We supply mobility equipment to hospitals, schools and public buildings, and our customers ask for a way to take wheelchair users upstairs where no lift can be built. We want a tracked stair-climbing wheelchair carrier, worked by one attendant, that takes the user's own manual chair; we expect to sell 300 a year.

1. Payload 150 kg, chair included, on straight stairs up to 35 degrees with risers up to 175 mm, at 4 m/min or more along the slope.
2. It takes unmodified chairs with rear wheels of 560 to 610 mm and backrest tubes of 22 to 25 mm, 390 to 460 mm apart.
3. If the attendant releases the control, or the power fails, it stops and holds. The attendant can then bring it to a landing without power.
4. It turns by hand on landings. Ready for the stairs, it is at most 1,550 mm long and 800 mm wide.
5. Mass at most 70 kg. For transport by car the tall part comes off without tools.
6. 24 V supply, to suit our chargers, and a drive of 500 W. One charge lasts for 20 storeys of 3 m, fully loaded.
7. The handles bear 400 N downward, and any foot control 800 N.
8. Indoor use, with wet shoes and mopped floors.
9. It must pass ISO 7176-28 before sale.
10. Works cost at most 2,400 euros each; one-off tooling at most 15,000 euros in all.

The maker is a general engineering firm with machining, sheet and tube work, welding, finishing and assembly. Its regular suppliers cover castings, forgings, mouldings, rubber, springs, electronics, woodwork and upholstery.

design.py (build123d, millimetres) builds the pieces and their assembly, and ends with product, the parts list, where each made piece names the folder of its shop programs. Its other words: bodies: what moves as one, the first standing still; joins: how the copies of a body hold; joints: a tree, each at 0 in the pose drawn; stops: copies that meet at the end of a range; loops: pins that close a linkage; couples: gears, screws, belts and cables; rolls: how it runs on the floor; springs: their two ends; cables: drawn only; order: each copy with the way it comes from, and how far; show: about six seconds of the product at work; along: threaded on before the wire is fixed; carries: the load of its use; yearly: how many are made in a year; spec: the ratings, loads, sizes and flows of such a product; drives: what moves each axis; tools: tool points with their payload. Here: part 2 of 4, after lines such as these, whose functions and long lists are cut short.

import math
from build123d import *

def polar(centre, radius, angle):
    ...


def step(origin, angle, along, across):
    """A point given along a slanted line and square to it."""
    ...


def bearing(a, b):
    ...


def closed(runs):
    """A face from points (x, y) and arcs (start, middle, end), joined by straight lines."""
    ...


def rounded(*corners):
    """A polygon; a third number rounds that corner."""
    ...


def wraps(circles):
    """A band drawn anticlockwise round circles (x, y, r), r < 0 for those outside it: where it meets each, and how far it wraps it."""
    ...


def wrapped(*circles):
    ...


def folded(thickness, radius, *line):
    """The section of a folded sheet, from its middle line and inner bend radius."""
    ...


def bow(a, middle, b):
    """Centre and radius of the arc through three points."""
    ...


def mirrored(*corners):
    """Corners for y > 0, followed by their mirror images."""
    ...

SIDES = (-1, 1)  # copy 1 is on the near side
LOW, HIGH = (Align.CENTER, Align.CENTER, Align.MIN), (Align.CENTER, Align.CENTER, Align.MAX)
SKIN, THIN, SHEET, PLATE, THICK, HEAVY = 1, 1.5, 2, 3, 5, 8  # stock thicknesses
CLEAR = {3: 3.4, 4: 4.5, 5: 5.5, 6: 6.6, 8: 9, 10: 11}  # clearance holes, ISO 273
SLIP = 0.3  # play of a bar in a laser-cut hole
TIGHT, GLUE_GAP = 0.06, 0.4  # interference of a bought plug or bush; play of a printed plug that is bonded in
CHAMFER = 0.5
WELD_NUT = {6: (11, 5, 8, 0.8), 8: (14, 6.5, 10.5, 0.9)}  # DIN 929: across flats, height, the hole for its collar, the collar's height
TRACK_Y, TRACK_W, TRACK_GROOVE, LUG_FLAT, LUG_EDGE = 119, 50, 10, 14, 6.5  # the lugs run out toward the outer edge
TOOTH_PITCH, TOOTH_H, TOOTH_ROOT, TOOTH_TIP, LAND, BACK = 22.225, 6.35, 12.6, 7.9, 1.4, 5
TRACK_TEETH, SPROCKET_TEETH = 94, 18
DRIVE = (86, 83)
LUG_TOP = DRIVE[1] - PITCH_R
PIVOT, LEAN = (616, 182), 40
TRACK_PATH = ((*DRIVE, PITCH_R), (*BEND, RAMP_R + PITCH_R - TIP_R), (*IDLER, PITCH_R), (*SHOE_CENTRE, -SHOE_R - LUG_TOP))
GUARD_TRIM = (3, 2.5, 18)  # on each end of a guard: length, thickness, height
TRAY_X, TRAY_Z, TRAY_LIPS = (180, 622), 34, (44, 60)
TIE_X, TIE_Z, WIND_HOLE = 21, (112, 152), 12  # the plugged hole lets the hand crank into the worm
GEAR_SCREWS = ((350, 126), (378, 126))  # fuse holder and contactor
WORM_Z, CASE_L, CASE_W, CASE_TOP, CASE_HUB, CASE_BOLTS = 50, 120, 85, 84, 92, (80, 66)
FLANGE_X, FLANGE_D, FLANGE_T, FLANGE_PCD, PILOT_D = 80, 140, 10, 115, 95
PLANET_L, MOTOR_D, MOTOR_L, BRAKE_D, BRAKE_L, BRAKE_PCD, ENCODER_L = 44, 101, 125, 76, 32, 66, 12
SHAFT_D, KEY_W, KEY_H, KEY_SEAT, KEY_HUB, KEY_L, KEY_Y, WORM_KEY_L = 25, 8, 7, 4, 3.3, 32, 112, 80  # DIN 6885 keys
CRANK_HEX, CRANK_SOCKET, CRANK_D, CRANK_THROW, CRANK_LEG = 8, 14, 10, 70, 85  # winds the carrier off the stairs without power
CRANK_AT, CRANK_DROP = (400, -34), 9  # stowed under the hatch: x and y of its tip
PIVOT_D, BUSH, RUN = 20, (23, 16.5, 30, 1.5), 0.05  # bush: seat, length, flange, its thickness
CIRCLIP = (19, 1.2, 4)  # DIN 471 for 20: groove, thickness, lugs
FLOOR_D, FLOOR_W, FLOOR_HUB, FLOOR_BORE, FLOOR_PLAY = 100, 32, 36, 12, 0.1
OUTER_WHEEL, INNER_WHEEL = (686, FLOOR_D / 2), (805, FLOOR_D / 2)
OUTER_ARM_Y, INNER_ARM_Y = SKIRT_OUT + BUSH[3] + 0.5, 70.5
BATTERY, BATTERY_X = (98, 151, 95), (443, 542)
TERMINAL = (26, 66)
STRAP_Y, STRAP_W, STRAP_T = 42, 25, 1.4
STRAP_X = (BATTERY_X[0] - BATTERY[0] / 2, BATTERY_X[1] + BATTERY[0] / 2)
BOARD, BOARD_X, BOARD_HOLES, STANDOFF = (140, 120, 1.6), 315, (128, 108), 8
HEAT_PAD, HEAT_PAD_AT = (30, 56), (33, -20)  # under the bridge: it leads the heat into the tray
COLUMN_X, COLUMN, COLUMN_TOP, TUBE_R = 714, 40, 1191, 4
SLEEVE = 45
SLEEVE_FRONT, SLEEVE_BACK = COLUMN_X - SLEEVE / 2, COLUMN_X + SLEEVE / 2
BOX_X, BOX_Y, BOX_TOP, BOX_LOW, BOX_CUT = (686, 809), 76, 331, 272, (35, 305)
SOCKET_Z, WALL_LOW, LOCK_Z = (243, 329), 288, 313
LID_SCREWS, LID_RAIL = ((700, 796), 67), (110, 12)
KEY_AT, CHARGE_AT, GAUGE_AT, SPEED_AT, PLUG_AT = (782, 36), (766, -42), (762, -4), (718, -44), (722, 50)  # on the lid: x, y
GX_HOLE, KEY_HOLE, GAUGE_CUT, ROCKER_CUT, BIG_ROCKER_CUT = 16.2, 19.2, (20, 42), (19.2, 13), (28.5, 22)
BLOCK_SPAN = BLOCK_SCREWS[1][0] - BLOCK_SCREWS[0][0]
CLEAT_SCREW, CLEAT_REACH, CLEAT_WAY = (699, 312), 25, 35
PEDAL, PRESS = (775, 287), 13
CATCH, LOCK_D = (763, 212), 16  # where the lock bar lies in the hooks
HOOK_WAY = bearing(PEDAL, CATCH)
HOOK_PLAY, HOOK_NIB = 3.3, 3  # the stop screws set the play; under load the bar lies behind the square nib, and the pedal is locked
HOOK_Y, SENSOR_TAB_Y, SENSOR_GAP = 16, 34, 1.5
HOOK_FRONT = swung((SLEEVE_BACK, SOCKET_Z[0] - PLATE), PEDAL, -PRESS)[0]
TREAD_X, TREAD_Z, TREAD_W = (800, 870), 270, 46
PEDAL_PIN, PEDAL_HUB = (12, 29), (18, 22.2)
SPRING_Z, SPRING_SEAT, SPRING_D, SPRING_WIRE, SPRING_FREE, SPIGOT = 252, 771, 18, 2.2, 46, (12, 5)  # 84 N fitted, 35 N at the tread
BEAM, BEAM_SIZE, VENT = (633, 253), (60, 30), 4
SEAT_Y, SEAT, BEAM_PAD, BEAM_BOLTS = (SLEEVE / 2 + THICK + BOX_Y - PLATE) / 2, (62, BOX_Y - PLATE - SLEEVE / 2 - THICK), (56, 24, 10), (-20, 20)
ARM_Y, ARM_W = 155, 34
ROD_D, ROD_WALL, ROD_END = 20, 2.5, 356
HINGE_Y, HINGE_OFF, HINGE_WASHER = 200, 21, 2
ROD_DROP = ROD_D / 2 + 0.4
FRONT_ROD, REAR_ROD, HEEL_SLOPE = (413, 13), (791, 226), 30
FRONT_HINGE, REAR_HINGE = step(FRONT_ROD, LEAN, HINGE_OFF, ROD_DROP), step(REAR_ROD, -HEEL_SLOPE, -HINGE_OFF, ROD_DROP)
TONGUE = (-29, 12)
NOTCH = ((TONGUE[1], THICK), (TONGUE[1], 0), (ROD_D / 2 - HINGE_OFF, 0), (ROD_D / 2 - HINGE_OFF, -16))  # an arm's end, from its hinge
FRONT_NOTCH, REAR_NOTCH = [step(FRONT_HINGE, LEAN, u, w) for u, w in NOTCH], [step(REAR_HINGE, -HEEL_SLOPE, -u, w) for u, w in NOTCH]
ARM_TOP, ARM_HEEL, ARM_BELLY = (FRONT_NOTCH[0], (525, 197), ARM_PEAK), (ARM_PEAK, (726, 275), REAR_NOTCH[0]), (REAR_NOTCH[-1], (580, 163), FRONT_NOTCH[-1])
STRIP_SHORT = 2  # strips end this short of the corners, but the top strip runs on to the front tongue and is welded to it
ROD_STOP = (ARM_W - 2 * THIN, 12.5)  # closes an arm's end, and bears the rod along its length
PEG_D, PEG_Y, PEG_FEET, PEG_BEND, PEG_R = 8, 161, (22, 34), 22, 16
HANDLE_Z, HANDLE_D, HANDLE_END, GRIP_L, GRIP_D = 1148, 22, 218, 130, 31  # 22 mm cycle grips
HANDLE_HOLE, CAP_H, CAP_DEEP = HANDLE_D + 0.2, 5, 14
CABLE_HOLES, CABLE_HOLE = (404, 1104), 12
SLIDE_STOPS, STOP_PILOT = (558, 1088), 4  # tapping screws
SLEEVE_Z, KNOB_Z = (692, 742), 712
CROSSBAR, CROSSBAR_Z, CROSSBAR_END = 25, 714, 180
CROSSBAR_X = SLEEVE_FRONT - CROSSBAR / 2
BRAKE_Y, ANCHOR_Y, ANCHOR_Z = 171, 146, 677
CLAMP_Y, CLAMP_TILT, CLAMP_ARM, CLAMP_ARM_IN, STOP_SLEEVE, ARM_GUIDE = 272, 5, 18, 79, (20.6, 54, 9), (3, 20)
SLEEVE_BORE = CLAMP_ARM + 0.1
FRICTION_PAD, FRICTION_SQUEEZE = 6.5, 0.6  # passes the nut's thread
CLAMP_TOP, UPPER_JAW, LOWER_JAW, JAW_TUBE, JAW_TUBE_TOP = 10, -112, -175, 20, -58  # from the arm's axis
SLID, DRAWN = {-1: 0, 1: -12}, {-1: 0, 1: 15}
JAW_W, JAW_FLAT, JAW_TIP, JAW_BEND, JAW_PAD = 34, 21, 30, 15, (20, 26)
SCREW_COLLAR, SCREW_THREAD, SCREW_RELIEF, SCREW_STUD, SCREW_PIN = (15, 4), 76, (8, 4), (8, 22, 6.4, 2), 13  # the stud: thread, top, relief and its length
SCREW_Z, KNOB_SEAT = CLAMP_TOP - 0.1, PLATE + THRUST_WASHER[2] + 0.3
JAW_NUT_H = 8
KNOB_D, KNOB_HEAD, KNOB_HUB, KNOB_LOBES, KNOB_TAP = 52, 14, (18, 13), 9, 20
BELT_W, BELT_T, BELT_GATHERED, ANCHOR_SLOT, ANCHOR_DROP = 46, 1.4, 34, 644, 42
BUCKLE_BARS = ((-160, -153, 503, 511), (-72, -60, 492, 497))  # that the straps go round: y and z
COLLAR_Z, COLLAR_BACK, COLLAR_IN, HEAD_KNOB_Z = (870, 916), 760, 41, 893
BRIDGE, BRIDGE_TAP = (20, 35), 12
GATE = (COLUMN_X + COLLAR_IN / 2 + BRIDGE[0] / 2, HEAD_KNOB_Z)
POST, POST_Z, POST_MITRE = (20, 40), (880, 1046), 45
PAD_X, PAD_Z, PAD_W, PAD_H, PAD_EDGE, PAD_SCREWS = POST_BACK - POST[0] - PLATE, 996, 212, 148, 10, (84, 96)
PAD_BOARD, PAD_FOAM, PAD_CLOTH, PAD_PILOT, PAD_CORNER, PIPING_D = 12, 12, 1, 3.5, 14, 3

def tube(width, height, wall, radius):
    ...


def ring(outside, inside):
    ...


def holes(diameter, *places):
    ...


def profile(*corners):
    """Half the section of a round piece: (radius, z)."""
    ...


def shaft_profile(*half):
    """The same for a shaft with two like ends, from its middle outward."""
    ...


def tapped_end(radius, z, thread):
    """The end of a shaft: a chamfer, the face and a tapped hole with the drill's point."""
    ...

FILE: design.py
def make_lid():
    with BuildPart() as lid:
        with BuildSketch():
            add(rounded(*mirrored((BOX_X[0], BOX_Y, 1), (BOX_X[1], BOX_Y, 2 * PLATE))))
            with Locations((COLUMN_X, 0)):
                RectangleRounded(COLUMN + 2, COLUMN + 2, TUBE_R, mode=Mode.SUBTRACT)
            for at, size in ((GAUGE_AT, GAUGE_CUT), (SPEED_AT, BIG_ROCKER_CUT)):
                with Locations(at):
                    Rectangle(*size, mode=Mode.SUBTRACT)
            add([holes(GX_HOLE, CHARGE_AT, PLUG_AT), holes(KEY_HOLE, KEY_AT), holes(CLEAR[4], *[(x, s * LID_SCREWS[1]) for x in LID_SCREWS[0] for s in SIDES])], mode=Mode.SUBTRACT)
        extrude(amount=SHEET)
    return lid.part


def make_hook():  # its horn rests on the socket; the ramp under its toe lets it snap over the lock bar
    def toe(out, back, radius=0):
        return (*step(CATCH, HOOK_WAY, out, back), radius)
    seat, throat, nib = LOCK_D / 2 + HOOK_PLAY, -LOCK_D / 2 - SLIP, (7.6, 12)
    with BuildPart() as hook:
        with BuildSketch():
            add(rounded((HOOK_FRONT, 228, 6), toe(-2, -26, 12), toe(22, -26, 14), toe(32, 1.5, 2), toe(seat - 1, nib[1], 2), toe(seat - HOOK_NIB, nib[1], 1), toe(seat - HOOK_NIB, nib[0]), toe(seat, nib[0]),
                        toe(seat, throat, 7), toe(throat - 1, throat, 7), (779, 238, 10), (800, 254, 20), (854, TREAD_Z - 5, 2), (854, TREAD_Z),
                        (TREAD_X[0] - 3, TREAD_Z, 2), (PEDAL[0] + 13, PEDAL[1] + 15, 12), (SLEEVE_BACK, PEDAL[1] + 15, 2), (SLEEVE_BACK, PEDAL[1] + 6, 2), (HOOK_FRONT, PEDAL[1] - 4, 6)))
            add(holes(PEDAL_HUB[0] + SLIP, PEDAL), mode=Mode.SUBTRACT)
        extrude(amount=THICK)
    return hook.part


def make_tread():
    with BuildPart() as tread:
        extrude(wrapped((TREAD_X[0] + 3, 3 - TREAD_W / 2, 3), (TREAD_X[1] - TREAD_W / 2, 0, TREAD_W / 2), (TREAD_X[0] + 3, TREAD_W / 2 - 3, 3)), PLATE)
    return tread.part


def make_pedal_hub():
    with BuildPart() as hub:
        extrude(ring(PEDAL_HUB[0], PEDAL_PIN[0]), PEDAL_HUB[1], both=True)
        Cylinder(2, 2 * PEDAL_HUB[0], rotation=(0, 90, 0), mode=Mode.SUBTRACT)
    return hub.part


def make_pedal_pin():
    r, end = (PEDAL_PIN[0] - RUN) / 2, PEDAL_PIN[1]
    with BuildPart() as pin:
        revolve(shaft_profile((r, end - CHAMFER), (r - CHAMFER, end), (0, end)), Axis.Z)
        Cylinder(2, 2 * PEDAL_PIN[0], rotation=(0, 90, 0), mode=Mode.SUBTRACT)
    return pin.part


def make_spring_seat():
    with BuildPart() as seat:
        Box(SPRING_D + 2, 2 * HOOK_Y, PLATE, align=LOW)
    return seat.part


def make_spigot():
    with BuildPart() as spigot:
        Cylinder(SPIGOT[0] / 2, SPIGOT[1], align=LOW)
    return spigot.part


def make_pedal_spring():
    with BuildPart() as spring:
        extrude(ring(SPRING_D, SPRING_D - 2 * SPRING_WIRE), SPRING_SEAT - SLEEVE_BACK)
    return spring.part


# ---------------------------------------------------------------- cradle

def make_beam():
    with BuildPart() as beam:
        extrude(tube(*BEAM_SIZE, SHEET, TUBE_R), ARM_Y + ARM_W - THIN, both=True)  # through the arms, to their outer plates
        Cylinder(VENT / 2, BEAM_SIZE[1], rotation=(90, 0, 0), align=LOW, mode=Mode.SUBTRACT)
    return beam.part


def make_beam_pad():
    with BuildPart() as pad:
        Box(*BEAM_PAD, align=LOW)
        with Locations(*[(x, 0) for x in BEAM_BOLTS]):
            Hole(4)
    return pad.part


def make_beam_seat():
    with BuildPart() as seat:
        Box(*SEAT, HEAVY, align=LOW)
        with Locations(*[(x, 0) for x in BEAM_BOLTS]):
            Hole(CLEAR[8] / 2)
    return seat.part


def make_arm_plate():
    with BuildPart() as plate:
        extrude(closed([ARM_TOP, ARM_HEEL, *REAR_NOTCH[1:-1], ARM_BELLY, *FRONT_NOTCH[-2:0:-1]]), THIN)
    return plate.part


def make_inner_plate():
    with BuildPart() as plate:
        add(make_arm_plate())
        with BuildSketch():
            with Locations(BEAM):
                RectangleRounded(BEAM_SIZE[0] + SLIP, BEAM_SIZE[1] + SLIP, TUBE_R, rotation=LEAN)
        extrude(amount=THIN, mode=Mode.SUBTRACT)
    return plate.part


def strip_arc(edge):
    """A strip that closes an arm along this edge: centre, inner radius, first angle and sweep."""
    centre, radius = bow(*edge)
    first, last = sorted(bearing(centre, p) % 360 for p in edge[::2])
    short = math.degrees(STRIP_SHORT / radius)
    return centre, radius - THIN * (edge is ARM_TOP), first + short, last - first - short * (1 if edge is ARM_TOP else 2)


def strip(edge):
    """Rolled up from the XY plane, starting at the origin."""
    _, radius, _, sweep = strip_arc(edge)
    with BuildPart() as rolled:
        with BuildSketch(Plane.YZ):
            Rectangle(ARM_W - 2 * THIN, THIN, align=(Align.CENTER, Align.MIN))
        revolve(axis=Axis((0, 0, radius + THIN), (0, -1, 0)), revolution_arc=sweep)
    return rolled.part


def make_top_strip():
    return strip(ARM_TOP)


def make_heel_strip():
    return strip(ARM_HEEL)


def make_belly_strip():
    return strip(ARM_BELLY)


def make_tongue():  # about its hinge bolt; y points outward
    inner, outer = ARM_Y - HINGE_Y, ARM_Y + ARM_W - HINGE_Y
    with BuildPart() as tongue:
        with BuildSketch():
            add(rounded((TONGUE[0], inner, 3), (TONGUE[1], inner), (TONGUE[1], TONGUE[1], 11), (-TONGUE[1], TONGUE[1], 11), (TONGUE[0], outer - 6, 6)))
            Circle(5.1, mode=Mode.SUBTRACT)
        extrude(amount=THICK)
    return tongue.part


def make_rod_stop():
    with BuildPart() as plate:
        Box(*ROD_STOP, THICK, align=LOW)
    return plate.part


def make_peg():
    start = (PEG_FEET[0], 0)
    centre = (start[0], -PEG_R)
    end = polar(centre, PEG_R, 90 - PEG_BEND)
    with BuildPart() as peg:
        with BuildLine(Plane.XZ):
            Line((0, 0), start)
            RadiusArc(start, end, PEG_R)
            Line(end, polar(end, PEG_FEET[1], -PEG_BEND))
        with BuildSketch(Plane.YZ):
            Circle(PEG_D / 2)
        sweep()
    return peg.part


ROD_PLUG, LUG_TAIL = 3, 36
ROD_L = ROD_END - ARM_Y - ROD_PLUG


def make_rod():
    with BuildPart() as rod:
        extrude(ring(ROD_D, ROD_D - 2 * ROD_WALL), ROD_L)
    return rod.part


def make_rod_lug():
    edge = math.sqrt((ROD_D / 2) ** 2 - (ROD_DROP - HINGE_WASHER - THICK) ** 2) - HINGE_OFF
    with BuildPart() as lug:
        with BuildSketch():
            add(wrapped((edge, -10, 0), (0, 0, 10), (edge + 3, LUG_TAIL, 0), (edge, LUG_TAIL, 0)))
            Circle(5.1, mode=Mode.SUBTRACT)
        extrude(amount=THICK)
    return lug.part


# ---------------------------------------------------------------- column, crossbar and clamps

def make_column():  # z as in the product
    with BuildPart() as column:
        extrude(Plane.XY.offset(SOCKET_Z[0]) * tube(COLUMN, COLUMN, SHEET, TUBE_R), COLUMN_TOP - SOCKET_Z[0])
        extrude(Plane.XZ * holes(HANDLE_HOLE, (0, HANDLE_Z)), COLUMN, both=True, mode=Mode.SUBTRACT)
        extrude(Plane.XZ * holes(CABLE_HOLE, *[(0, z) for z in CABLE_HOLES]), -COLUMN, mode=Mode.SUBTRACT)
        extrude(Plane.XZ * holes(STOP_PILOT, *[(0, z) for z in SLIDE_STOPS]), -COLUMN, mode=Mode.SUBTRACT)
        extrude(Plane.YZ * holes(CLEAR[8], (0, LOCK_Z)), -COLUMN, mode=Mode.SUBTRACT)
    return column.part


def make_handlebar():
    with BuildPart() as bar:
        extrude(ring(HANDLE_D, HANDLE_D - 2 * SHEET), HANDLE_END, both=True)
    return bar.part


def make_column_cap():
    inside = COLUMN - 2 * SHEET - GLUE_GAP
    with BuildPart() as cap:
        with BuildSketch():
            RectangleRounded(COLUMN, COLUMN, TUBE_R)
        extrude(amount=CAP_H)
        chamfer(cap.faces().sort_by(Axis.Z)[-1].edges(), 1.5)
        with BuildSketch():
            RectangleRounded(inside, inside, TUBE_R - SHEET)
        extrude(amount=-CAP_DEEP)
        chamfer(cap.faces().sort_by(Axis.Z)[0].edges(), 0.8)
        with Locations((0, 0, CAP_H - SHEET)):
            Box(inside - 5, inside - 5, CAP_H + CAP_DEEP, align=HIGH, mode=Mode.SUBTRACT)
        Box(ROCKER_CUT[1], ROCKER_CUT[0], 3 * CAP_H, mode=Mode.SUBTRACT)
    return cap.part


def make_sleeve():
    with BuildPart() as sleeve:
        extrude(tube(SLEEVE, SLEEVE, SHEET, TUBE_R), SLEEVE_Z[1] - SLEEVE_Z[0])
        extrude(Plane.YZ * holes(WELD_NUT[8][2], (0, KNOB_Z - SLEEVE_Z[0])), SLEEVE, mode=Mode.SUBTRACT)
    return sleeve.part


def make_crossbar():  # its y is up
    with BuildPart() as bar:
        extrude(tube(CROSSBAR, CROSSBAR, SHEET, TUBE_R), CROSSBAR_END, both=True)
        extrude(Plane.XZ * holes(WELD_NUT[8][2], (0, -BRAKE_Y), (0, BRAKE_Y)), CROSSBAR, mode=Mode.SUBTRACT)
    return bar.part


def make_belt_tab():
    top = CROSSBAR_Z - CROSSBAR / 2 - ANCHOR_Z
    with BuildPart() as tab:
        with BuildSketch():
            add(wrapped((10, top, 0), (-10, top, 0), (0, 0, 13)))
            Circle(CLEAR[10] / 2, mode=Mode.SUBTRACT)
        extrude(amount=THICK)
    return tab.part


def make_arm_guide():
    head, deep = ARM_GUIDE
    with BuildPart() as guide:
        with BuildSketch():
            RectangleRounded(CROSSBAR, CROSSBAR, TUBE_R)
        extrude(amount=head)
        with BuildSketch():
            RectangleRounded(CROSSBAR - 2 * SHEET - GLUE_GAP, CROSSBAR - 2 * SHEET - GLUE_GAP, TUBE_R - SHEET)
        extrude(amount=-deep)
        chamfer(guide.faces().sort_by(Axis.Z)[0].edges(), 0.3)
        Hole(CLAMP_ARM / 2 + 0.2)
        extrude(Plane.XZ * holes(FRICTION_PAD + 0.5, (0, BRAKE_Y - CROSSBAR_END)), CROSSBAR, mode=Mode.SUBTRACT)
    return guide.part


def make_friction_pad():  # the set screw presses it on the clamp's arm
    with BuildPart() as pad:
        Cylinder(FRICTION_PAD / 2, PLATE, align=LOW)
    return pad.part


def make_clamp_arm():
    with BuildPart() as arm:
        extrude(ring(CLAMP_ARM, CLAMP_ARM - 2 * SHEET), CLAMP_Y - CROSSBAR / 2 - CLAMP_ARM_IN)
        extrude(Plane.YZ * holes(4, (0, STOP_SLEEVE[2])), CLAMP_ARM, both=True, mode=Mode.SUBTRACT)
    return arm.part


def make_stop_sleeve():  # guides the arm's inner end and keeps it in
    outside, length, pin = STOP_SLEEVE
    with BuildPart() as sleeve:
        extrude(ring(outside, SLEEVE_BORE), length)
        extrude(Plane.YZ * holes(4, (0, pin)), outside, both=True, mode=Mode.SUBTRACT)
    return sleeve.part


def make_clamp_tube():
    with BuildPart() as outer:
        extrude(tube(CROSSBAR, CROSSBAR, SHEET, TUBE_R), CLAMP_TOP - UPPER_JAW - THICK)
    return outer.part


def make_clamp_lid():
    with BuildPart() as lid:
        with BuildSketch():
            RectangleRounded(CROSSBAR - 1, CROSSBAR - 1, TUBE_R)
            Circle(5.12, mode=Mode.SUBTRACT)
        extrude(amount=PLATE)
    return lid.part


def make_jaw_tube():
    with BuildPart() as inner:
        extrude(tube(JAW_TUBE, JAW_TUBE, THIN, 3), JAW_TUBE_TOP - LOWER_JAW + THICK)
    return inner.part


def make_jaw():  # for backrest tubes of 22 to 25 mm; its working face is z = 0
    knee = (JAW_FLAT, -THICK / 2)
    with BuildPart() as jaw:
        extrude(Plane.XZ * folded(THICK, 2 * THICK, (-JAW_W / 2, -THICK / 2), knee, polar(knee, JAW_TIP, JAW_BEND)), JAW_W / 2, both=True)
        ends = jaw.edges().filter_by(lambda e: abs(e.length - THICK) < 0.01).sort_by(Axis.X)
        fillet(ends[-2:], 9)
        fillet(jaw.edges().filter_by(Axis.Z).group_by(Axis.X)[0], 4)
        with BuildSketch():
            RectangleRounded(JAW_TUBE + 0.4, JAW_TUBE + 0.4, 3)
        extrude(amount=-THICK, mode=Mode.SUBTRACT)
    return jaw.part


def make_jaw_pad():
    with BuildPart() as pad:
        with BuildSketch():
            RectangleRounded(*JAW_PAD, 4)
        extrude(amount=THIN)
    return pad.part


def make_clamp_screw():  # z = 0 on the collar's bearing face
    (collar, high), (stud, top, waist, undercut), (neck, relief) = SCREW_COLLAR, SCREW_STUD, SCREW_RELIEF
    tip = [(r, -z) for r, z in tapped_end(5, high + SCREW_THREAD, 5)[::-1]]
    with BuildPart() as screw:
        revolve(profile(*tip, (5, -high - relief), (neck / 2, -high - relief), (neck / 2, -high), (collar / 2, -high), (collar / 2, 0), (5, 0), (5, KNOB_SEAT), (waist / 2, KNOB_SEAT),
                        (waist / 2, KNOB_SEAT + undercut), (stud / 2, KNOB_SEAT + undercut), (stud / 2, top - 1), (stud / 2 - 1, top), (0, top)), Axis.Z)
        extrude(Plane.YZ * holes(3, (0, SCREW_PIN)), stud, both=True, mode=Mode.SUBTRACT)
    return screw.part


# ---------------------------------------------------------------- headrest

def make_collar():  # x from the column's axis, z as in the product
    half, back, (low, high) = (COLLAR_IN + PLATE) / 2, COLLAR_BACK - COLUMN_X, COLLAR_Z
    with BuildPart() as collar:
        extrude(folded(PLATE, PLATE, (back, -half), (-half, -half), (-half, half), (back, half)), high)
        extrude(Plane.XZ * rounded((-30, low), (back, low, 6), (back, high - 9, 10), (10, high, 20), (-30, high)), COLUMN, both=True, mode=Mode.INTERSECT)
        extrude(Plane.XZ * holes(CLEAR[6], (GATE[0] - COLUMN_X, GATE[1])), COLUMN, both=True, mode=Mode.SUBTRACT)
    return collar.part


def make_bridge():
    with BuildPart() as bridge:
        Box(BRIDGE[0], COLLAR_IN, BRIDGE[1])
        Cylinder(2.5, COLLAR_IN, rotation=(90, 0, 0), mode=Mode.SUBTRACT)
        with Locations(*[(0, s * (COLLAR_IN - BRIDGE_TAP) / 2) for s in SIDES]):
            Cylinder(3, BRIDGE_TAP, rotation=(90, 0, 0), mode=Mode.SUBTRACT)
        Cylinder(4, BRIDGE[0], rotation=(0, 90, 0), mode=Mode.SUBTRACT)
    return bridge.part


def make_post():
    with BuildPart() as post:
        extrude(Plane.XY.offset(-POST[0]) * tube(*POST, THIN, 3), POST_Z[1] - POST_Z[0] + POST[0])
        split(bisect_by=Plane.XY.rotated((0, POST_MITRE, 0)))
    return post.part


def make_post_foot():  # closes the post's mitre
    with BuildPart() as foot:
        with BuildSketch():
            RectangleRounded(round(POST[0] / math.cos(math.radians(POST_MITRE))) - 2, POST[1] - 1, 3)
        extrude(amount=THIN)
    return foot.part


def make_pad_plate():
    y, z = PAD_SCREWS[0] / 2 + 9, PAD_SCREWS[1] / 2
    half = ((y, -z - 9, 8), (y, -z + 9, 8), (25, -z + 9, 6), (25, z - 9, 6), (y, z - 9, 8), (y, z + 9, 8))
    with BuildPart() as plate:
        with BuildSketch():
            add(rounded(*half, *((-c[0], *c[1:]) for c in half[::-1])))
            with GridLocations(*PAD_SCREWS, 2, 2):
                Circle(CLEAR[5] / 2, mode=Mode.SUBTRACT)
        extrude(amount=PLATE)
    return plate.part


def pad_outline(inset):
    with BuildSketch() as outline:
        Circle(PAD_W / 2 - inset)
        Rectangle(PAD_W, PAD_H - 2 * inset, mode=Mode.INTERSECT)
        fillet(outline.vertices().filter_by(lambda v: abs(v.Y) > 1), PAD_CORNER - inset)
    return outline.sketch


def make_pad_board():
    with BuildPart() as board:
        extrude(pad_outline(PAD_CLOTH), PAD_BOARD)
        with GridLocations(*PAD_SCREWS, 2, 2):
            Hole(PAD_PILOT / 2)
    return board.part


def make_pad_foam():  # the cover draws its edge round
    with BuildPart() as foam:
        extrude(pad_outline(PAD_CLOTH), PAD_FOAM)
    return foam.part


def pad_form(inset):
    with BuildPart() as form:
        extrude(pad_outline(inset), PAD_BOARD + PAD_FOAM + PAD_CLOTH - inset)
        fillet(form.faces().sort_by(Axis.Z)[-1].edges(), PAD_EDGE - inset)
    return form.part


def make_pad_cover():
    with BuildPart() as cover:
        add(pad_form(0))
        add(pad_form(PAD_CLOTH), mode=Mode.SUBTRACT)
    return cover.part


def make_pad_piping():  # along the cover's seam
    with BuildPart() as piping:
        extrude(pad_outline(-PIPING_D), PIPING_D / 2, both=True)
        fillet(piping.edges().filter_by(Plane.XY), 0.45 * PIPING_D)
        extrude(pad_outline(0), PIPING_D, both=True, mode=Mode.SUBTRACT)
    return piping.part


# ---------------------------------------------------------------- bought: fasteners and bearings

HEXAGON = {6: (10, 4, 5.2), 8: (13, 5.3, 6.8), 10: (16, 6.4, 8.4)}  # across flats, head, nut
SOCKET = {3: 2, 4: 2.5, 5: 3, 6: 4, 8: 5}
STOP_HEAD = 4.55  # radius of a tapping screw's head


def hexagon(flats):
    return rounded(*[polar((0, 0), flats / math.sqrt(3), a) for a in range(0, 360, 60)])


def shank(d, length):
    return ((0, -length), (0.4 * d, -length), (d / 2, 0.1 * d - length))


def socket_screw(outline, key, top, depth):
    with BuildPart() as screw:
        revolve(Plane.XZ * outline, Axis.Z)
        extrude(Pos(0, 0, top) * hexagon(key), -depth, mode=Mode.SUBTRACT)
    return screw.part


def make_cap_screw(d, length):
    r = {3: 5.5, 4: 7, 5: 8.5, 8: 13}[d] / 2
    return socket_screw(rounded(*shank(d, length), (d / 2, 0), (r, 0), (r, 0.9 * d), (r - 0.1 * d, d), (0, d)), 0.78 * d, d, 0.55 * d)


def make_button_screw(d, length):
    r, h = {3: 5.7, 4: 7.6, 5: 9.5, 6: 10.5}[d] / 2, 0.55 * d
    return socket_screw(closed([*shank(d, length), (d / 2, 0), (r, 0), ((r, 0.15 * h), (0.76 * r, 0.66 * h), (0.42 * r, h)), (0, h)]), SOCKET[d], h, 0.6 * h)


def make_countersunk_screw(d, length):
    return socket_screw(rounded(*shank(d, length), (d / 2, -0.62 * d), (1.12 * d, 0), (0, 0)), SOCKET[d], 0, 0.44 * d)


def make_set_screw(d, length):
    return socket_screw(rounded(*shank(d, length), (d / 2, 0), (0, 0)), d / 2, 0, 0.6 * d)


def make_tapping_screw():
    return socket_screw(rounded((0, -13), (0.5, -13), (2.4, -9.2), (2.4, 0), (STOP_HEAD, 0), (STOP_HEAD, 4, 2), (0, 4)), 3, 4, 2)


def crowned(flats, height):
    r = flats / math.sqrt(3)
    with BuildPart() as head:
        extrude(hexagon(flats), height)
        revolve(profile((0, 0), (flats / 2, 0), (r + 0.1, 0.8), (r + 0.1, height - 0.8), (flats / 2, height), (0, height)), Axis.Z, mode=Mode.INTERSECT)
    return head.part


def make_bolt(d, length):
    with BuildPart() as bolt:
        add(crowned(*HEXAGON[d][:2]))
        revolve(profile(*shank(d, length), (d / 2, 0), (0, 0)), Axis.Z)
    return bolt.part


def make_nut(d, flats, height, collar=0):
    with BuildPart() as nut:
        add(crowned(flats, height))
        if collar:  # nylon insert
            with Locations((0, 0, height)):
                Cone(0.47 * flats, 0.4 * flats, collar, align=LOW)
        Hole(d / 2)
    return nut.part


def make_weld_nut(d):
    flats, height, hole, collar = WELD_NUT[d]
    with BuildPart() as nut:
        add(crowned(flats, height - collar))
        Cylinder(hole / 2 - 0.1, collar, align=HIGH)
        Hole(d / 2)
    return nut.part


def make_square_nut():
    with BuildPart() as nut:
        with BuildSketch():
            RectangleRounded(16.8, 16.8, 2)
            Circle(5, mode=Mode.SUBTRACT)
        extrude(amount=JAW_NUT_H)
    return nut.part


def make_wing_screw():
    with BuildPart() as screw:
        revolve(profile(*shank(6, 12), (3, 0), (6, 0), (4.8, 8), (0, 8)), Axis.Z)
        extrude(Plane.XZ * rounded((-5, 2.5), (5, 2.5), (16.5, 13, 2.5), (10.5, 17, 2.5), (3.6, 7), (-3.6, 7), (-10.5, 17, 2.5), (-16.5, 13, 2.5)), 1.2, both=True)
    return screw.part


def make_ring(outside, inside, height):
    with BuildPart() as part:
        extrude(ring(outside, inside), height)
    return part.part


def make_clinch_nut():
    with BuildPart() as nut:
        revolve(profile((2.5, -0.9), (3.2, -0.9), (3.2, 0), (4.35, 0), (4.35, 2), (2.5, 2)), Axis.Z)
    return nut.part


def make_pin(d, length):
    with BuildPart() as pin:
        Cylinder(d / 2, length)
        chamfer(pin.edges().filter_by(GeomType.CIRCLE), 0.3)
    return pin.part


def make_circlip():
    groove, thickness, lug = CIRCLIP
    with BuildPart() as clip:
        with BuildSketch():
            with Locations((0, 0.5)):
                Circle(groove / 2 + lug / 2)
            with Locations((0, -groove / 2 - lug)):
                Rectangle(2.8 * lug, groove / 2, align=(Align.CENTER, Align.MIN))
            Circle(groove / 2 + lug, mode=Mode.INTERSECT)
            Circle(groove / 2, mode=Mode.SUBTRACT)
            Rectangle(0.8 * lug, groove, align=(Align.CENTER, Align.MAX), mode=Mode.SUBTRACT)
        extrude(amount=thickness)
    return clip.part


def make_clevis_pin():
    with BuildPart() as pin:
        revolve(profile((0, -18), (2.2, -18), (3, -16), (3, 0), (5, 0), (5, 1.5), (4.5, 2), (0, 2)), Axis.Z)
    return pin.part


def make_push_on_washer():
    with BuildPart() as washer:
        revolve(profile((3 - TIGHT / 2, 1), (5, 0), (7.5, 0), (7.5, 0.3), (5, 0.3), (3 - TIGHT / 2, 1.3)), Axis.Z)
    return washer.part


def make_key(length):
    with BuildPart() as key:
        with BuildSketch():
            SlotOverall(length, KEY_W)
        extrude(amount=KEY_H)
    return key.part


def make_outer_ring(bearing_size, inner_ring):
    """With its balls and seals, which lie a little below the faces."""
    _, outside, width = bearing_size
    seal, race = inner_ring / 2 + 0.25, 0.43 * outside
    with BuildPart() as part:
        revolve(profile((seal, 0.5), (race, 0.5), (race, 0), (outside / 2, 0), (outside / 2, width), (race, width), (race, width - 0.5), (seal, width - 0.5)), Axis.Z)
    return part.part


def make_bush():
    seat, (_, length, flange, thickness) = BUSH[0] + TIGHT, BUSH
    with BuildPart() as bush:
        revolve(profile((PIVOT_D / 2, thickness - length), (seat / 2 - 0.4, thickness - length), (seat / 2, thickness - length + 1.2), (seat / 2, 0), (flange / 2, 0), (flange / 2, thickness), (PIVOT_D / 2, thickness)), Axis.Z)
    return bush.part


def make_knob(d, head, hub, stud=None, bore=0):
    """z = 0 on the hub's face; stud: thread and length."""
    with BuildPart() as knob:
        revolve(profile((0, 0), (hub[0] / 2, 0), (hub[0] / 2, hub[1]), (d / 2, hub[1], head / 5), (d / 2, hub[1] + head, head / 3.5), (0, hub[1] + head)), Axis.Z)
        with PolarLocations(0.61 * d, KNOB_LOBES):
            Cylinder(0.145 * d, hub[1] + head, align=LOW, mode=Mode.SUBTRACT)
        if stud:
            revolve(profile(*shank(*stud), (stud[0] / 2, 0), (0, 0)), Axis.Z)
        if bore:
            Cylinder(bore / 2, KNOB_TAP, align=LOW, mode=Mode.SUBTRACT)
            extrude(Plane.YZ * holes(3, (0, SCREW_PIN - KNOB_SEAT)), hub[0], both=True, mode=Mode.SUBTRACT)
    return knob.part


def make_round_plug():
    bore = ROD_D / 2 - ROD_WALL + TIGHT / 2
    with BuildPart() as plug:
        revolve(profile((bore - 2, -11), (bore - 0.5, -11), (bore, -10), (bore, 0), (ROD_D / 2, 0), (ROD_D / 2, ROD_PLUG, 1.5), (0, ROD_PLUG), (0, 0), (bore - 2, 0)), Axis.Z)
    return plug.part


def make_post_plug():
    with BuildPart() as plug:
        with BuildSketch():
            RectangleRounded(*POST, 3)
        extrude(amount=3)
        extrude(tube(POST[0] - 2 * THIN + TIGHT, POST[1] - 2 * THIN + TIGHT, 1.2, THIN), -11)
    return plug.part


def make_grommet():
    r = CABLE_HOLE / 2
    with BuildPart() as grommet:
        revolve(profile((4, -SHEET - 2), (r - 0.5, -SHEET - 2), (r + 1, -SHEET), (r, -SHEET), (r, 0), (r + 2, 0), (r + 2, 2, 0.8), (4, 2)), Axis.Z)
    return grommet.part


def make_wind_plug():
    r = WIND_HOLE / 2
    with BuildPart() as plug:
        revolve(profile((r - 1.5, -PLATE - 1.5), (r - 0.3, -PLATE - 1.5), (r + 0.4, -PLATE), (r, -PLATE), (r, 0), (r + 1.5, 0), (r + 1, 1), (0, 1), (0, 0), (r - 1.5, 0)), Axis.Z)
    return plug.part


def make_guard_trim():  # x from the guard's end
    length, thickness, height = GUARD_TRIM
    with BuildPart() as trim:
        with BuildSketch():
            RectangleRounded(2 * length, height, 2)
        extrude(amount=thickness)
        Box(length, height, SKIN, align=(Align.MAX, Align.CENTER, Align.MIN), mode=Mode.SUBTRACT)
    return trim.part


# ---------------------------------------------------------------- bought: tracks, wheels and drive

def track_point(share, out):
    """The point so many teeth along the pitch line from the sprocket's top, and so far outside it."""
    legs, laps = [], wraps(TRACK_PATH)
    for k, (circle, (start, turn)) in enumerate(zip(TRACK_PATH, laps)):
        following = TRACK_PATH[(k + 1) % len(TRACK_PATH)]
        legs += [(abs(circle[2] * math.radians(turn)), circle, start, turn), (math.dist(polar(circle, circle[2], start + turn), polar(following, following[2], start + turn)), circle, start + turn, 0)]
    along = share % TRACK_TEETH * sum(leg[0] for leg in legs) / TRACK_TEETH
    for length, circle, start, turn in legs:
        if along <= length:
            return polar(circle, circle[2] + out, start + turn * along / length) if turn else step(circle, start, circle[2] + out, along)
        along -= length


def make_track(s):
    """The same belt on either side, with the lugs' high ends inward."""
    def block(tooth, corners):
        return rounded(*[track_point(tooth + 0.5 + u / TOOTH_PITCH, h) for u, h in corners])

    def lug(top):
        knee = BACK + (top - BACK) * 0.28
        return ((-16, BACK - 1), (-8, knee), (-2.5, top), (2.5, top), (8, knee), (16, BACK - 1), (0, BACK - 3))
    root, tip, half = TOOTH_ROOT / 2 + 0.3, TOOTH_TIP / 2, TRACK_W / 2
    teeth = [block(k, ((-root, 0.8 - LAND), (-tip, -LAND - TOOTH_H), (tip, -LAND - TOOTH_H), (root, 0.8 - LAND))) for k in range(TRACK_TEETH)]
    stations = ((half, LUG_TOP - 0.15), (half - LUG_FLAT, LUG_TOP - 0.15), (-half, LUG_EDGE))
    with BuildPart() as track:
        with BuildSketch():
            add(wrapped(*[(x, z, r + BACK) for x, z, r in TRACK_PATH]))
            add(wrapped(*[(x, z, r - LAND) for x, z, r in TRACK_PATH]), mode=Mode.SUBTRACT)
        extrude(amount=half, both=True)
        add([Solid.make_loft([(Pos(0, 0, s * z) * block(k, lug(top))).outer_wire() for z, top in stations], ruled=True) for k in range(0, TRACK_TEETH, 2)])
        with BuildSketch(Plane.XY.offset(TRACK_GROOVE / 2), Plane.XY.offset(-half)):
            add(teeth)
        extrude(amount=half - TRACK_GROOVE / 2)
    return track.part


def make_wheel_centre():
    a, b, rim = (FLOOR_HUB - FLOOR_W) / 2, (FLOOR_HUB + FLOOR_W) / 2, 37
    with BuildPart() as centre:
        revolve(profile((FLOOR_BORE / 2, 0), (17, 0, 1), (18, a + 11, 2), (rim - 5, a + 11, 2), (rim - 4, a), (rim, a), (rim, b), (rim - 4, b), (rim - 5, b - 11, 2), (18, b - 11, 2), (17, FLOOR_HUB, 1), (FLOOR_BORE / 2, FLOOR_HUB)), Axis.Z)
    return centre.part


def make_wheel_tread():
    a, b = (FLOOR_HUB - FLOOR_W) / 2, (FLOOR_HUB + FLOOR_W) / 2
    with BuildPart() as tread:
        revolve(profile((37, a), (FLOOR_D / 2, a + 1, 7), (FLOOR_D / 2, b - 1, 7), (37, b)), Axis.Z)
    return tread.part


CASE_TAPS = [(a * CASE_BOLTS[0] / 2, b * CASE_BOLTS[1] / 2) for a in SIDES for b in SIDES]
FLANGE_TAPS = [polar((0, 0), FLANGE_PCD / 2, a) for a in (45, 135, 225, 315)]
BRAKE_TAPS = [polar((0, 0), BRAKE_PCD / 2, a) for a in (90, 210, 330)]
ENCODER_TAPS = ((-23, 0), (23, 0))
WORM_PLANE = Plane((0, 0, WORM_Z), (0, 1, 0), (1, 0, 0))
RATING_PLATE, RATING_Z = (38, 18, 0.5), 16

def make_reducer_case():  # about the output's axis
    x = CASE_L / 2
    with BuildPart() as case:
        extrude(Plane.XZ * rounded((-x, -22, 3), (x, -22, 3), (x, CASE_TOP, 3), (-x, CASE_TOP, 3)), CASE_W / 2, both=True)
        Cylinder(52, CASE_W - 6, rotation=(90, 0, 0))
        with GridLocations(0, 10, 1, 5):  # cooling ribs
            Cylinder(x - 1, 3.5, rotation=(90, 0, 0))
        with BuildSketch(Plane.XZ.offset(CASE_W / 2), Plane.XZ.offset(15 - CASE_W / 2)):  # feet
            for s in SIDES:
                add(wrapped(*[(s * 30, -10, 10), (s * 44, -42, 10), (s * (x - 10), -15, 10)][::s]))
                add(holes(CLEAR[8], (s * 44, -42)), mode=Mode.SUBTRACT)
        extrude(amount=-15)
        Cylinder(35, CASE_HUB - 2, rotation=(90, 0, 0))
        extrude(Plane.XZ * holes(9, *[polar((0, 0), 42.5, a) for a in range(45, 360, 90)]), CASE_HUB / 2 - 0.5, both=True)  # the side covers' screws
        with Locations((-x, 0, RATING_Z)):
            Box(1.5, RATING_PLATE[0] + 2, RATING_PLATE[1] + 2, mode=Mode.SUBTRACT)
        revolve(WORM_PLANE * profile((0, x), (31, x), (31, FLANGE_X - FLANGE_T), (FLANGE_D / 2, FLANGE_X - FLANGE_T), (FLANGE_D / 2, FLANGE_X), (PILOT_D / 2, FLANGE_X), (PILOT_D / 2, FLANGE_X - 3.5), (0, FLANGE_X - 3.5)), Axis((0, 0, WORM_Z), (1, 0, 0)))
        extrude(WORM_PLANE.offset(FLANGE_X) * holes(8, *FLANGE_TAPS), -FLANGE_T, mode=Mode.SUBTRACT)
        extrude(Plane.XY.offset(CASE_TOP) * holes(8, *CASE_TAPS), -16, mode=Mode.SUBTRACT)
        Cylinder(20.05, CASE_HUB, rotation=(90, 0, 0), mode=Mode.SUBTRACT)
        Cylinder(42, 30, rotation=(90, 0, 0), mode=Mode.SUBTRACT)
        with Locations(WORM_PLANE):
            Cylinder(14, 60, mode=Mode.SUBTRACT)
        extrude(WORM_PLANE.offset(-x) * holes(20.1, (0, 0)), FLANGE_X + x, mode=Mode.SUBTRACT)
    return case.part


def make_rating_plate():
    with BuildPart() as plate:
        with BuildSketch():
            RectangleRounded(*RATING_PLATE[:2], 1.5)
        extrude(amount=RATING_PLATE[2])
    return plate.part


def make_worm_wheel():
    with BuildPart() as wheel:
        Cylinder(20, CASE_HUB)
        Cylinder(WORM_Z - 12.3, 24)
        Hole(SHAFT_D / 2)
        Box(SHAFT_D / 2 + KEY_HUB, KEY_W, CASE_HUB, align=(Align.MIN, Align.CENTER, Align.CENTER), mode=Mode.SUBTRACT)
    return wheel.part


def make_worm():  # its second end takes the hand crank
    nose = 1 - CASE_L / 2
    with BuildPart() as worm:
        revolve(profile((0, nose), (10, nose), (10, -29.9), (12, -29.9), (12, 29.9), (10, 29.9), (10, FLANGE_X - 5), (5.5, FLANGE_X - 5), (5.5, 50), (0, 50)), Axis.Z)
        with Locations((0, 0, 50)):
            Box(7.3, 4, 30, align=(Align.MIN, Align.CENTER, Align.MIN), mode=Mode.SUBTRACT)
        extrude(Pos(0, 0, nose) * hexagon(CRANK_HEX + 0.1), CRANK_SOCKET, mode=Mode.SUBTRACT)
    return worm.part


def make_hand_crank():  # z = 0 on its tip
    with BuildPart() as crank:
        with BuildLine(Plane.XZ):
            FilletPolyline((0, CRANK_SOCKET), (0, CRANK_LEG), (CRANK_THROW, CRANK_LEG), (CRANK_THROW, CRANK_LEG + 2 * CRANK_D), radius=1.5 * CRANK_D)
        with BuildSketch(Plane.XY.offset(CRANK_SOCKET)):
            Circle(CRANK_D / 2)
        sweep()
        extrude(hexagon(CRANK_HEX), CRANK_SOCKET)
        extrude(Plane.XY.offset(CRANK_LEG + 2 * CRANK_D) * holes(15, (CRANK_THROW, 0)), 70)
        fillet(crank.faces().sort_by(Axis.Z)[-1].edges(), 3)
    return crank.part


def make_crank_clip():  # z = 0 on its sticky face
    with BuildPart() as clip:
        with BuildSketch(Plane.XZ):
            with Locations((0, CRANK_DROP)):
                Circle(CRANK_D / 2 + 1.5)
            Rectangle(6, CRANK_DROP, align=(Align.CENTER, Align.MIN))
            Rectangle(16, 2, align=(Align.CENTER, Align.MIN))
            with Locations((0, CRANK_DROP)):
                Circle(CRANK_D / 2, mode=Mode.SUBTRACT)
                Rectangle(CRANK_D - 1.2, CRANK_D, align=(Align.CENTER, Align.MIN), mode=Mode.SUBTRACT)
        extrude(amount=8, both=True)
    return clip.part


def make_planet_case():
    with BuildPart() as case:
        revolve(profile((8.55, -3), (PILOT_D / 2, -3), (PILOT_D / 2, 0), (FLANGE_D / 2, 0), (FLANGE_D / 2, FLANGE_T), (42, FLANGE_T), (42, PLANET_L), (30, PLANET_L), (30, 12), (8.55, 12)), Axis.Z)
        with Locations(*FLANGE_TAPS):
            Hole(CLEAR[8] / 2)
    return case.part


def make_planet_carrier():
    with BuildPart() as carrier:
        revolve(profile((0, -28), (5.5, -28), (5.5, -3), (8.5, -3), (8.5, 12.2), (29, 12.2), (29, PLANET_L - 0.3), (6.3, PLANET_L - 0.3), (6.3, 24), (0, 24)), Axis.Z)
        with Locations((0, 0, -26)):  # key
            Box(7, 4, 18, align=(Align.MIN, Align.CENTER, Align.MIN))
    return carrier.part


def make_motor_stator():
    r = MOTOR_D / 2
    with BuildPart() as stator:
        revolve(profile((7.55, 0), (r, 0, 3), (r, MOTOR_L, 3), (7.55, MOTOR_L), (7.55, MOTOR_L - 12), (33, MOTOR_L - 12), (33, 12), (7.55, 12)), Axis.Z)
        with Locations((0, 0, MOTOR_L - 22)), PolarLocations(r - 2, 4):  # brush caps
            Cylinder(9, 10, rotation=(0, 90, 0))
        with Locations((-r, 0, MOTOR_L - 50)):  # terminal box
            Box(24, 24, 32)
        extrude(Plane.XY.offset(MOTOR_L) * holes(4, *BRAKE_TAPS), -10, mode=Mode.SUBTRACT)
    return stator.part


def make_motor_rotor():
    end = MOTOR_L + BRAKE_L + ENCODER_L - 3
    with BuildPart() as rotor:
        revolve(profile((0, -18), (6, -18), (6, 0), (7.5, 0), (7.5, 12.2), (32.5, 12.2), (32.5, 88), (16, 92), (16, MOTOR_L - 12.2), (7.5, MOTOR_L - 12.2), (7.5, MOTOR_L), (5, MOTOR_L), (5, end), (0, end)), Axis.Z)
        with Locations((0, 0, MOTOR_L + 1)):  # key
            Box(6.2, 3, 12, align=(Align.MIN, Align.CENTER, Align.MIN))
    return rotor.part


def make_brake_body():
    with BuildPart() as body:
        revolve(profile((26, 0), (BRAKE_D / 2, 0), (BRAKE_D / 2, BRAKE_L, 1), (6, BRAKE_L), (6, 14.2), (9.1, 14.2), (9.1, 5.8), (26, 5.8)), Axis.Z)
        with Locations(*BRAKE_TAPS):
            Hole(2.15)
        extrude(Plane.XY.offset(BRAKE_L) * holes(3, *ENCODER_TAPS), -8, mode=Mode.SUBTRACT)
    return body.part


def make_brake_lever():  # held over, it frees the brake for the hand crank, and it springs back; drawn at rest
    r = BRAKE_D / 2
    with BuildPart() as lever:
        with BuildSketch():
            add(ring(BRAKE_D + 5, BRAKE_D))
            with Locations((0, -5)):
                Rectangle(2 * BRAKE_D, BRAKE_D, align=(Align.CENTER, Align.MIN), mode=Mode.INTERSECT)
        extrude(amount=4, both=True)
        revolve(rounded((0, r + 1), (3, r + 1), (3, r + 14), (6, r + 16, 1), (6, r + 28, 4), (0, r + 28)), Axis.Y)
    return lever.part


def make_brake_disc():
    with BuildPart() as disc:
        revolve(profile((5, 0.1), (25, 0.1), (25, 5.7), (9, 5.7), (9, 14), (5, 14)), Axis.Z)
        Box(6.4, 3, 40, align=(Align.MIN, Align.CENTER, Align.CENTER), mode=Mode.SUBTRACT)
    return disc.part


def make_encoder_case():
    with BuildPart() as case:
        with BuildSketch():
            SlotOverall(54, 12)
            add(holes(CLEAR[3], *ENCODER_TAPS), mode=Mode.SUBTRACT)
        extrude(amount=3)
        Cylinder(18, ENCODER_L, align=LOW)
        Cylinder(10.2, ENCODER_L - 2, align=LOW, mode=Mode.SUBTRACT)
    return case.part


def strut_eye(way):
    with BuildPart() as eye:
        with BuildSketch():
            Circle(6)
            Rectangle(16, 9.6, align=(Align.MIN if way > 0 else Align.MAX, Align.CENTER))
            Circle(3.05, mode=Mode.SUBTRACT)
        extrude(amount=3, both=True)
    return eye.part


def make_strut_tube():
    with BuildPart() as part:
        add(strut_eye(-1))
        revolve(rounded((-16, 0), (-16, 7.5, 3), (-106, 7.5, 1.5), (-106, 3.1), (-22, 3.1), (-22, 0)), Axis.X)
    return part.part


def make_strut_rod():
    with BuildPart() as part:
        add(strut_eye(1))
        revolve(rounded((13, 0), (13, 5.4), (16, 5.4), (16, 3), (101, 3), (101, 0)), Axis.X)
    return part.part


# ---------------------------------------------------------------- bought: electrics, grips and belt

def make_battery():
    with BuildPart() as battery:
        Box(*BATTERY, align=LOW)
        fillet(battery.edges().filter_by(Axis.Z), 3)
        chamfer(battery.faces().sort_by(Axis.Z)[-1].edges(), 1.5)
        with Locations(*[(s * TERMINAL[0], TERMINAL[1], BATTERY[2]) for s in SIDES]):
            Box(6.3, 0.8, 7, align=LOW)
    return battery.part


def make_battery_strap():  # round both batteries and through the tray
    height = SHEET + BATTERY[2]
    with BuildPart() as band:
        with BuildSketch():
            with Locations((sum(STRAP_X) / 2, TRAY_Z + height / 2)):
                add(tube(STRAP_X[1] - STRAP_X[0] + 2 * STRAP_T, height + 2 * STRAP_T, STRAP_T, STRAP_T + 0.1))
        extrude(amount=STRAP_W / 2, both=True)
    return band.part


GEAR_SPAN = GEAR_SCREWS[1][0] - GEAR_SCREWS[0][0]
GEAR_AT = (sum(x for x, _ in GEAR_SCREWS) / 2, GEAR_SCREWS[0][1])


def make_switchgear(height, depth):  # fuse holder or contactor on its tapped foot
    with BuildPart() as gear:
        Box(GEAR_SPAN + 12, height, depth, align=LOW)
        fillet(gear.edges().filter_by(Axis.Z), 3)
        extrude(holes(4, (-GEAR_SPAN / 2, 0), (GEAR_SPAN / 2, 0)), 8, mode=Mode.SUBTRACT)
    return gear.part


def make_latch_switch():  # z = 0 on its sensing face
    with BuildPart() as switch:
        Cylinder(4, 32, align=LOW)
    return switch.part


def make_snap_case(cut, rim, depth):
    """A case that snaps into a cut-out of a 2 mm panel."""
    with BuildPart() as case:
        Box(cut[0] + 2 * rim, cut[1] + 2 * rim, 2, align=LOW)
        chamfer(case.faces().sort_by(Axis.Z)[-1].edges(), 0.5)
        Box(cut[0] - 0.3, cut[1] - 0.3, depth, align=HIGH)
        x = cut[0] / 2 - 0.2
        extrude(Plane.XZ * rounded((-x, -8), (x, -8), (x + 0.7, -SHEET - 0.1), (-x - 0.7, -SHEET - 0.1)), cut[1] / 4, both=True)
    return case.part


def make_rocker(cut):
    x = cut[0] / 2 - 1.3
    with BuildPart() as rocker:
        extrude(Plane.XZ * rounded((-x, 2), (x, 2), (x - 1, 2 + 0.45 * x), (0, 3.2), (-x, 2.8)), cut[1] / 2 - 1, both=True)
    return rocker.part


def make_panel_socket():  # GX16: z = 0 on the panel's back
    with BuildPart() as socket:
        revolve(profile((0, -9), (7, -9), (8, -2.5), (9.5, -2.5), (9.5, 0), (8, 0), (8, 11.5), (6.6, 11.5), (6.6, 1), (0, 1)), Axis.Z)
    return socket.part


def make_cable_plug():  # GX16, screwed on
    with BuildPart() as plug:
        revolve(profile((0, 1.2), (6.45, 1.2), (6.45, 11.5), (8, 11.5), (8, 4.5), (9.5, 4.5), (9.5, 15), (8.5, 16), (8.5, 30), (6, 34), (6, 40), (0, 40)), Axis.Z)
    return plug.part


def make_key_switch():
    with BuildPart() as switch:
        revolve(profile((0, -26), (8, -26), (8, -14), (9.5, -14), (9.5, 0), (11.5, 0), (10.5, 4), (0, 4)), Axis.Z)
    return switch.part


def make_switch_key():
    with BuildPart() as key:
        extrude(Plane.YZ * rounded((-4, 4), (4, 4), (4, 10), (11, 14, 3), (8, 32, 6), (-8, 32, 6), (-11, 14, 3), (-4, 10)), 2, both=True)
    return key.part


def make_key_tag():
    with BuildPart() as tag:
        extrude(Plane.XZ * rounded((2, 23), (2, 18), (20, 3, 2), (24, 7, 2)), 7, both=True)
    return tag.part


def make_terminal_block():
    with BuildPart() as block:
        Box(BLOCK_SPAN + 22, 16, 12, align=LOW)
        extrude(holes(3, (-BLOCK_SPAN / 2, 0), (BLOCK_SPAN / 2, 0)), 6, mode=Mode.SUBTRACT)
    return block.part


def make_cable_cleat():
    with BuildPart() as cleat:
        extrude(wrapped((0, 0, 5), (CLEAT_REACH + 6, -5, 0), (CLEAT_REACH + 6, 5, 0)), 12)
        extrude(Plane.XZ * holes(7.2, (CLEAT_REACH, 6)), 5, both=True, mode=Mode.SUBTRACT)
        Cylinder(2, 9, align=LOW, mode=Mode.SUBTRACT)
    return cleat.part


def make_grip():  # a lock ring at each end, and a cap in the outer one
    r, bore, end = GRIP_D / 2, HANDLE_D / 2 - 0.3, GRIP_L + 3
    with BuildPart() as grip:
        revolve(profile((bore, 0), (r + 2, 0, 1), (r + 2, 9, 1), (r - 1, 9), (r - 1, 10), (r, 11), (r, GRIP_L - 11), (r - 1, GRIP_L - 10), (r - 1, GRIP_L - 9), (r + 2, GRIP_L - 9, 1), (r + 2, end, 2),
                        (r - 3, end), (r - 3, end - 1.5), (r - 5, end - 1.5), (r - 6, end), (0, end), (0, GRIP_L), (bore, GRIP_L)), Axis.Z)
        with Locations((0, 0, 0), (0, 0, end)), PolarLocations(r + 2, 6):
            Box(5, 5, 7, mode=Mode.SUBTRACT)
    return grip.part


def make_heat_pad():
    with BuildPart() as pad:
        Box(*HEAT_PAD, STANDOFF - SHEET, align=LOW)
    return pad.part


THUMB_Y, THUMB_W, THUMB_CLAMP = 36, 34, 25


def make_thumb_switch():  # drawn in the side view, about the handlebar
    with BuildPart() as switch:
        with BuildSketch():
            add(wrapped((0, 0, 21), (16, 26, 6), (-12, 28, 6)))
            add(wrapped((16, -8, 8), (36, -6, 4)))
            Circle(HANDLE_D / 2, mode=Mode.SUBTRACT)
        extrude(amount=THUMB_W)
        fillet(switch.faces().sort_by(Axis.Z)[-1].outer_wire().edges(), 2)
        with Locations((-THUMB_CLAMP, 0, THUMB_W / 2)):  # slit collar
            Box(12, 12, 12)
            Box(30, 1, THUMB_W, mode=Mode.SUBTRACT)
            Cylinder(2, 12, rotation=(90, 0, 0), mode=Mode.SUBTRACT)
            Cylinder(CLEAR[4] / 2, 6, rotation=(-90, 0, 0), align=LOW, mode=Mode.SUBTRACT)
    return switch.part


def make_thumb_switch_top():
    with BuildPart() as top:
        extrude(rounded((-13, 34), (17, 32), (17, 39, 3), (-13, 42, 3)), THUMB_W - 2)
    return top.part


def make_belt_anchor():  # about its bolt
    with BuildPart() as anchor:
        with BuildSketch():
            add(wrapped((0, 0, 14), (-19, 6 - ANCHOR_DROP, 6), (19, 6 - ANCHOR_DROP, 6)))
            Circle(CLEAR[10] / 2, mode=Mode.SUBTRACT)
            with Locations((0, ANCHOR_SLOT - ANCHOR_Z)):
                RectangleRounded(BELT_GATHERED + 2, 5, 1, mode=Mode.SUBTRACT)
        extrude(amount=PLATE)
    return anchor.part


def ribbon(thickness, *stations):
    """Webbing through stations, each a pair of points on its two edges; x from the crossbar."""
    pairs = [(Vector(a), Vector(b)) for a, b in stations]
    wires = []
    for k, (a, b) in enumerate(pairs):
        before, after = pairs[max(k - 1, 0)], pairs[min(k + 1, len(pairs) - 1)]
        ahead = sum((v.normalized() for v in (a + b - before[0] - before[1], after[0] + after[1] - a - b) if v.length), Vector())
        out = (b - a).cross(ahead).normalized() * thickness / 2
        wires.append(Wire.make_polygon([a - out, b - out, b + out, a + out]))
    with BuildPart() as webbing:
        add(Solid.make_loft(wires, ruled=True))
    return webbing.part


def lying(x, y, z, twist=0, width=BELT_W):
    """A station across hanging webbing: twist 0 lies along x, 90 along y."""
    dx, dy = polar((0, 0), width / 2, twist)
    return ((x - dx, y - dy, z), (x + dx, y + dy, z))


def sewn_loop(y0, y1, z0, z1, width):
    """Webbing round a bar of this section."""
    with BuildPart() as loop:
        with BuildSketch(Plane.YZ):
            with Locations(((y0 + y1) / 2, (z0 + z1) / 2)):
                add(tube(abs(y1 - y0) + 3.4, z1 - z0 + 3.4, BELT_T, BELT_T + 0.3))
        extrude(amount=width / 2, both=True)
    return loop.part


def strap(s, bar, *stations):
    """From a loop in the anchor to a loop round one of the buckle's bars."""
    y, low = s * (ANCHOR_Y + THICK + PLATE / 2), ANCHOR_Z - ANCHOR_DROP
    with BuildPart() as webbing:
        add(ribbon(BELT_T, *[lying(0, y, low - z, 90 + 90 * s, BELT_GATHERED - 1) for z in (1, 6)], *stations, *[lying(0, (bar[0] + bar[1]) / 2, bar[3] + z, 0, BELT_W - 1) for z in (8, 1)]))
        add([sewn_loop(y - PLATE / 2, y + PLATE / 2, low, ANCHOR_SLOT - 2.5, BELT_GATHERED), sewn_loop(*bar, BELT_W)])
    return webbing.part


def make_short_strap():
    return strap(-1, BUCKLE_BARS[0], lying(-5, -164, 608), lying(-5, -161, 560))


def make_buckle():
    (a0, a1, az0, az1), (b0, b1, bz0, bz1) = BUCKLE_BARS
    with BuildPart() as buckle:
        extrude(Plane.YZ * rounded((a0, az0, 1), (-140, az0), (-96, 489, 5), (-84, bz0), (b1, bz0, 1), (b1, bz1, 1), (-84, bz1), (-88, 507, 3), (-136, 517, 9), (-146, az1), (a0, az1, 1)), BELT_W / 2 + 3, both=True)
        with Locations((0, a1 + 2, az0), (0, b0 - 2, bz0)):
            Box(BELT_W + 1, 4, 40, mode=Mode.SUBTRACT)
    return buckle.part


def make_long_strap():  # stowed: over the crossbar, round the column and back
    top, front = CROSSBAR_Z + CROSSBAR / 2 + 1.2, -CROSSBAR / 2 - 1.2
    inner, outer, back = SLEEVE / 2 + 2, SLEEVE / 2 + 2 + BELT_W, SLEEVE_BACK - CROSSBAR_X + 3
    near = [((front, -outer, 700), (front, -inner, 700)), ((front, -outer, top - 3), (front, -inner, top - 3)), ((front + 3, -outer, top), (front + 3, -inner, top)),
            ((-front, -outer, top), (-front, -inner, top)), ((24, -58, 694), (36, -inner - 1, 718)), ((40, -38, 668), (back - 8, -inner - 1, 700)),
            ((back - 6, -inner - 3, 654), (back - 1, -inner + 3, 690)), ((back + 2, -12, 648), (back + 1, -12, 686))]
    far = [tuple((x, -y, z) for x, y, z in pair) for pair in near]
    return strap(1, BUCKLE_BARS[1], lying(-2, 146, 618, 180), lying(-4, 125, 614, 185), lying(-12, 90, 632, 205), lying(-20, 62, 668, 235), *far, *near[::-1],
                 lying(-15, -56, 645, 65), lying(-14, -66, 590, 35), lying(-9, -70, 546, 10))


# ---------------------------------------------------------------- placing

def side(s, y, thickness=0):
    """A piece drawn in the side view, its inner face this far from the middle."""
    return Location((0, y + thickness if s > 0 else -y, 0), (90, 0, 0))


def facing(at, way, x_dir=None):
    return Plane(at, x_dir or ((0, 1, 0) if abs(way[0]) > 0.99 else Vector(way[2], 0, -way[0]) if abs(way[1]) < 0.01 else (1, 0, 0)), way).location


def outward(s, at, y):
    return facing((at[0], s * y, at[1]), (0, s, 0))


def inward(s, at, y):
    return facing((at[0], s * y, at[1]), (0, -s, 0))


def across(at):
    return outward(1, at, 0)


def slant(angle):
    return Vector(math.cos(math.radians(angle)), 0, math.sin(math.radians(angle)))


def spot(at, y=0):
    return Vector(at[0], y, at[1])


X, Y, Z = Vector(1, 0, 0), Vector(0, 1, 0), Vector(0, 0, 1)
LID_Z = BOX_TOP + SHEET
MOTOR_X = FLANGE_X + PLANET_L
BRAKE_X = MOTOR_X + MOTOR_L
BOARD_Z = TRAY_Z + STANDOFF
BOARD_POSTS = [(BOARD_X + a * BOARD_HOLES[0] / 2, b * BOARD_HOLES[1] / 2) for a in SIDES for b in SIDES]
SUNK = 0.14  # of the guides' screw heads
# rod hinges, near front first: side, the bolt's place, the way to the arm, the way of the bolt's head
HINGES = [(s, spot(at, s * HINGE_Y), slant(to_arm), slant(up)) for s in SIDES for at, to_arm, up in ((FRONT_HINGE, LEAN, LEAN + 90), (REAR_HINGE, 180 - HEEL_SLOPE, 90 - HEEL_SLOPE))]
# floor wheels, outer near first: side, axle, the arm's face, the way that the stub points
STUBS = [(s, OUTER_WHEEL, OUTER_ARM_Y + HEAVY, outward) for s in SIDES] + [(s, INNER_WHEEL, INNER_ARM_Y, inward) for s in SIDES]


def on_worm(x, at=(0, 0)):
    return facing((DRIVE[0] + x, at[0], DRIVE[1] + WORM_Z + at[1]), (1, 0, 0))


def on_hinge(hinge, z, way=1):
    _, at, to_arm, up = hinge
    return Plane(at + up * z, to_arm, up * way).location


def flat_on_hinge(hinge, z):
    """A plate whose y points outward."""
    s, _, to_arm, up = hinge
    return on_hinge(hinge, z) if to_arm.cross(Y * s).dot(up) > 0 else on_hinge(hinge, z + THICK, -1)


def under_beam(along, s, depth):
    return facing(spot(step(BEAM, LEAN, along, -BEAM_SIZE[1] / 2 - depth), s * SEAT_Y), slant(LEAN - 90), slant(LEAN))


def on_rod(hinge, y):
    s, at, to_arm, up = hinge
    return facing(at - to_arm * HINGE_OFF - up * ROD_DROP + Y * s * (y - HINGE_Y), (0, s, 0))


def on_arm_end(hinge):
    s, at, to_arm, up = hinge
    return Plane(at + to_arm * NOTCH[-1][0] - up * ROD_STOP[1] / 2 + Y * s * (ARM_Y + ARM_W / 2 - HINGE_Y), Y, to_arm).location


def on_stub(stub, z):
    s, at, y, way = stub
    return way(s, at, y) * Pos(0, 0, z)


def on_strip(s, edge):
    centre, radius, first, _ = strip_arc(edge)
    return Plane(spot(polar(centre, radius + THIN, first), s * (ARM_Y + ARM_W / 2)), slant(first + 90), slant(first + 180)).location


def on_clamp(s, z, lower=False):
    """Along a clamp; what hangs on the screw is drawn up with it."""
    return Location((CROSSBAR_X, s * (CLAMP_Y + SLID[s]), CROSSBAR_Z), (0, CLAMP_TILT, 0)) * Pos(0, 0, z + DRAWN[s] * lower)


def on_jaw(s, z):
    return on_clamp(s, z, z == LOWER_JAW) * Rot(0, 0, -90 * s) * Rot(180 * (z == UPPER_JAW), 0, 0)


def under_arm(s, depth):
    return facing(spot(CROSS, s * BRAKE_Y) - Z * (CLAMP_ARM / 2 - FRICTION_SQUEEZE + depth), (0, 0, -1))


def on_pad(z, at=(0, 0), way=-1):
    return facing((PAD_X - z, at[0], PAD_Z + at[1]), (way, 0, 0))


def on_lid(at, z=0):
    return Pos(*at, LID_Z + z)


CROSS = (CROSSBAR_X, CROSSBAR_Z)
BAR = (COLUMN_X, HANDLE_Z)
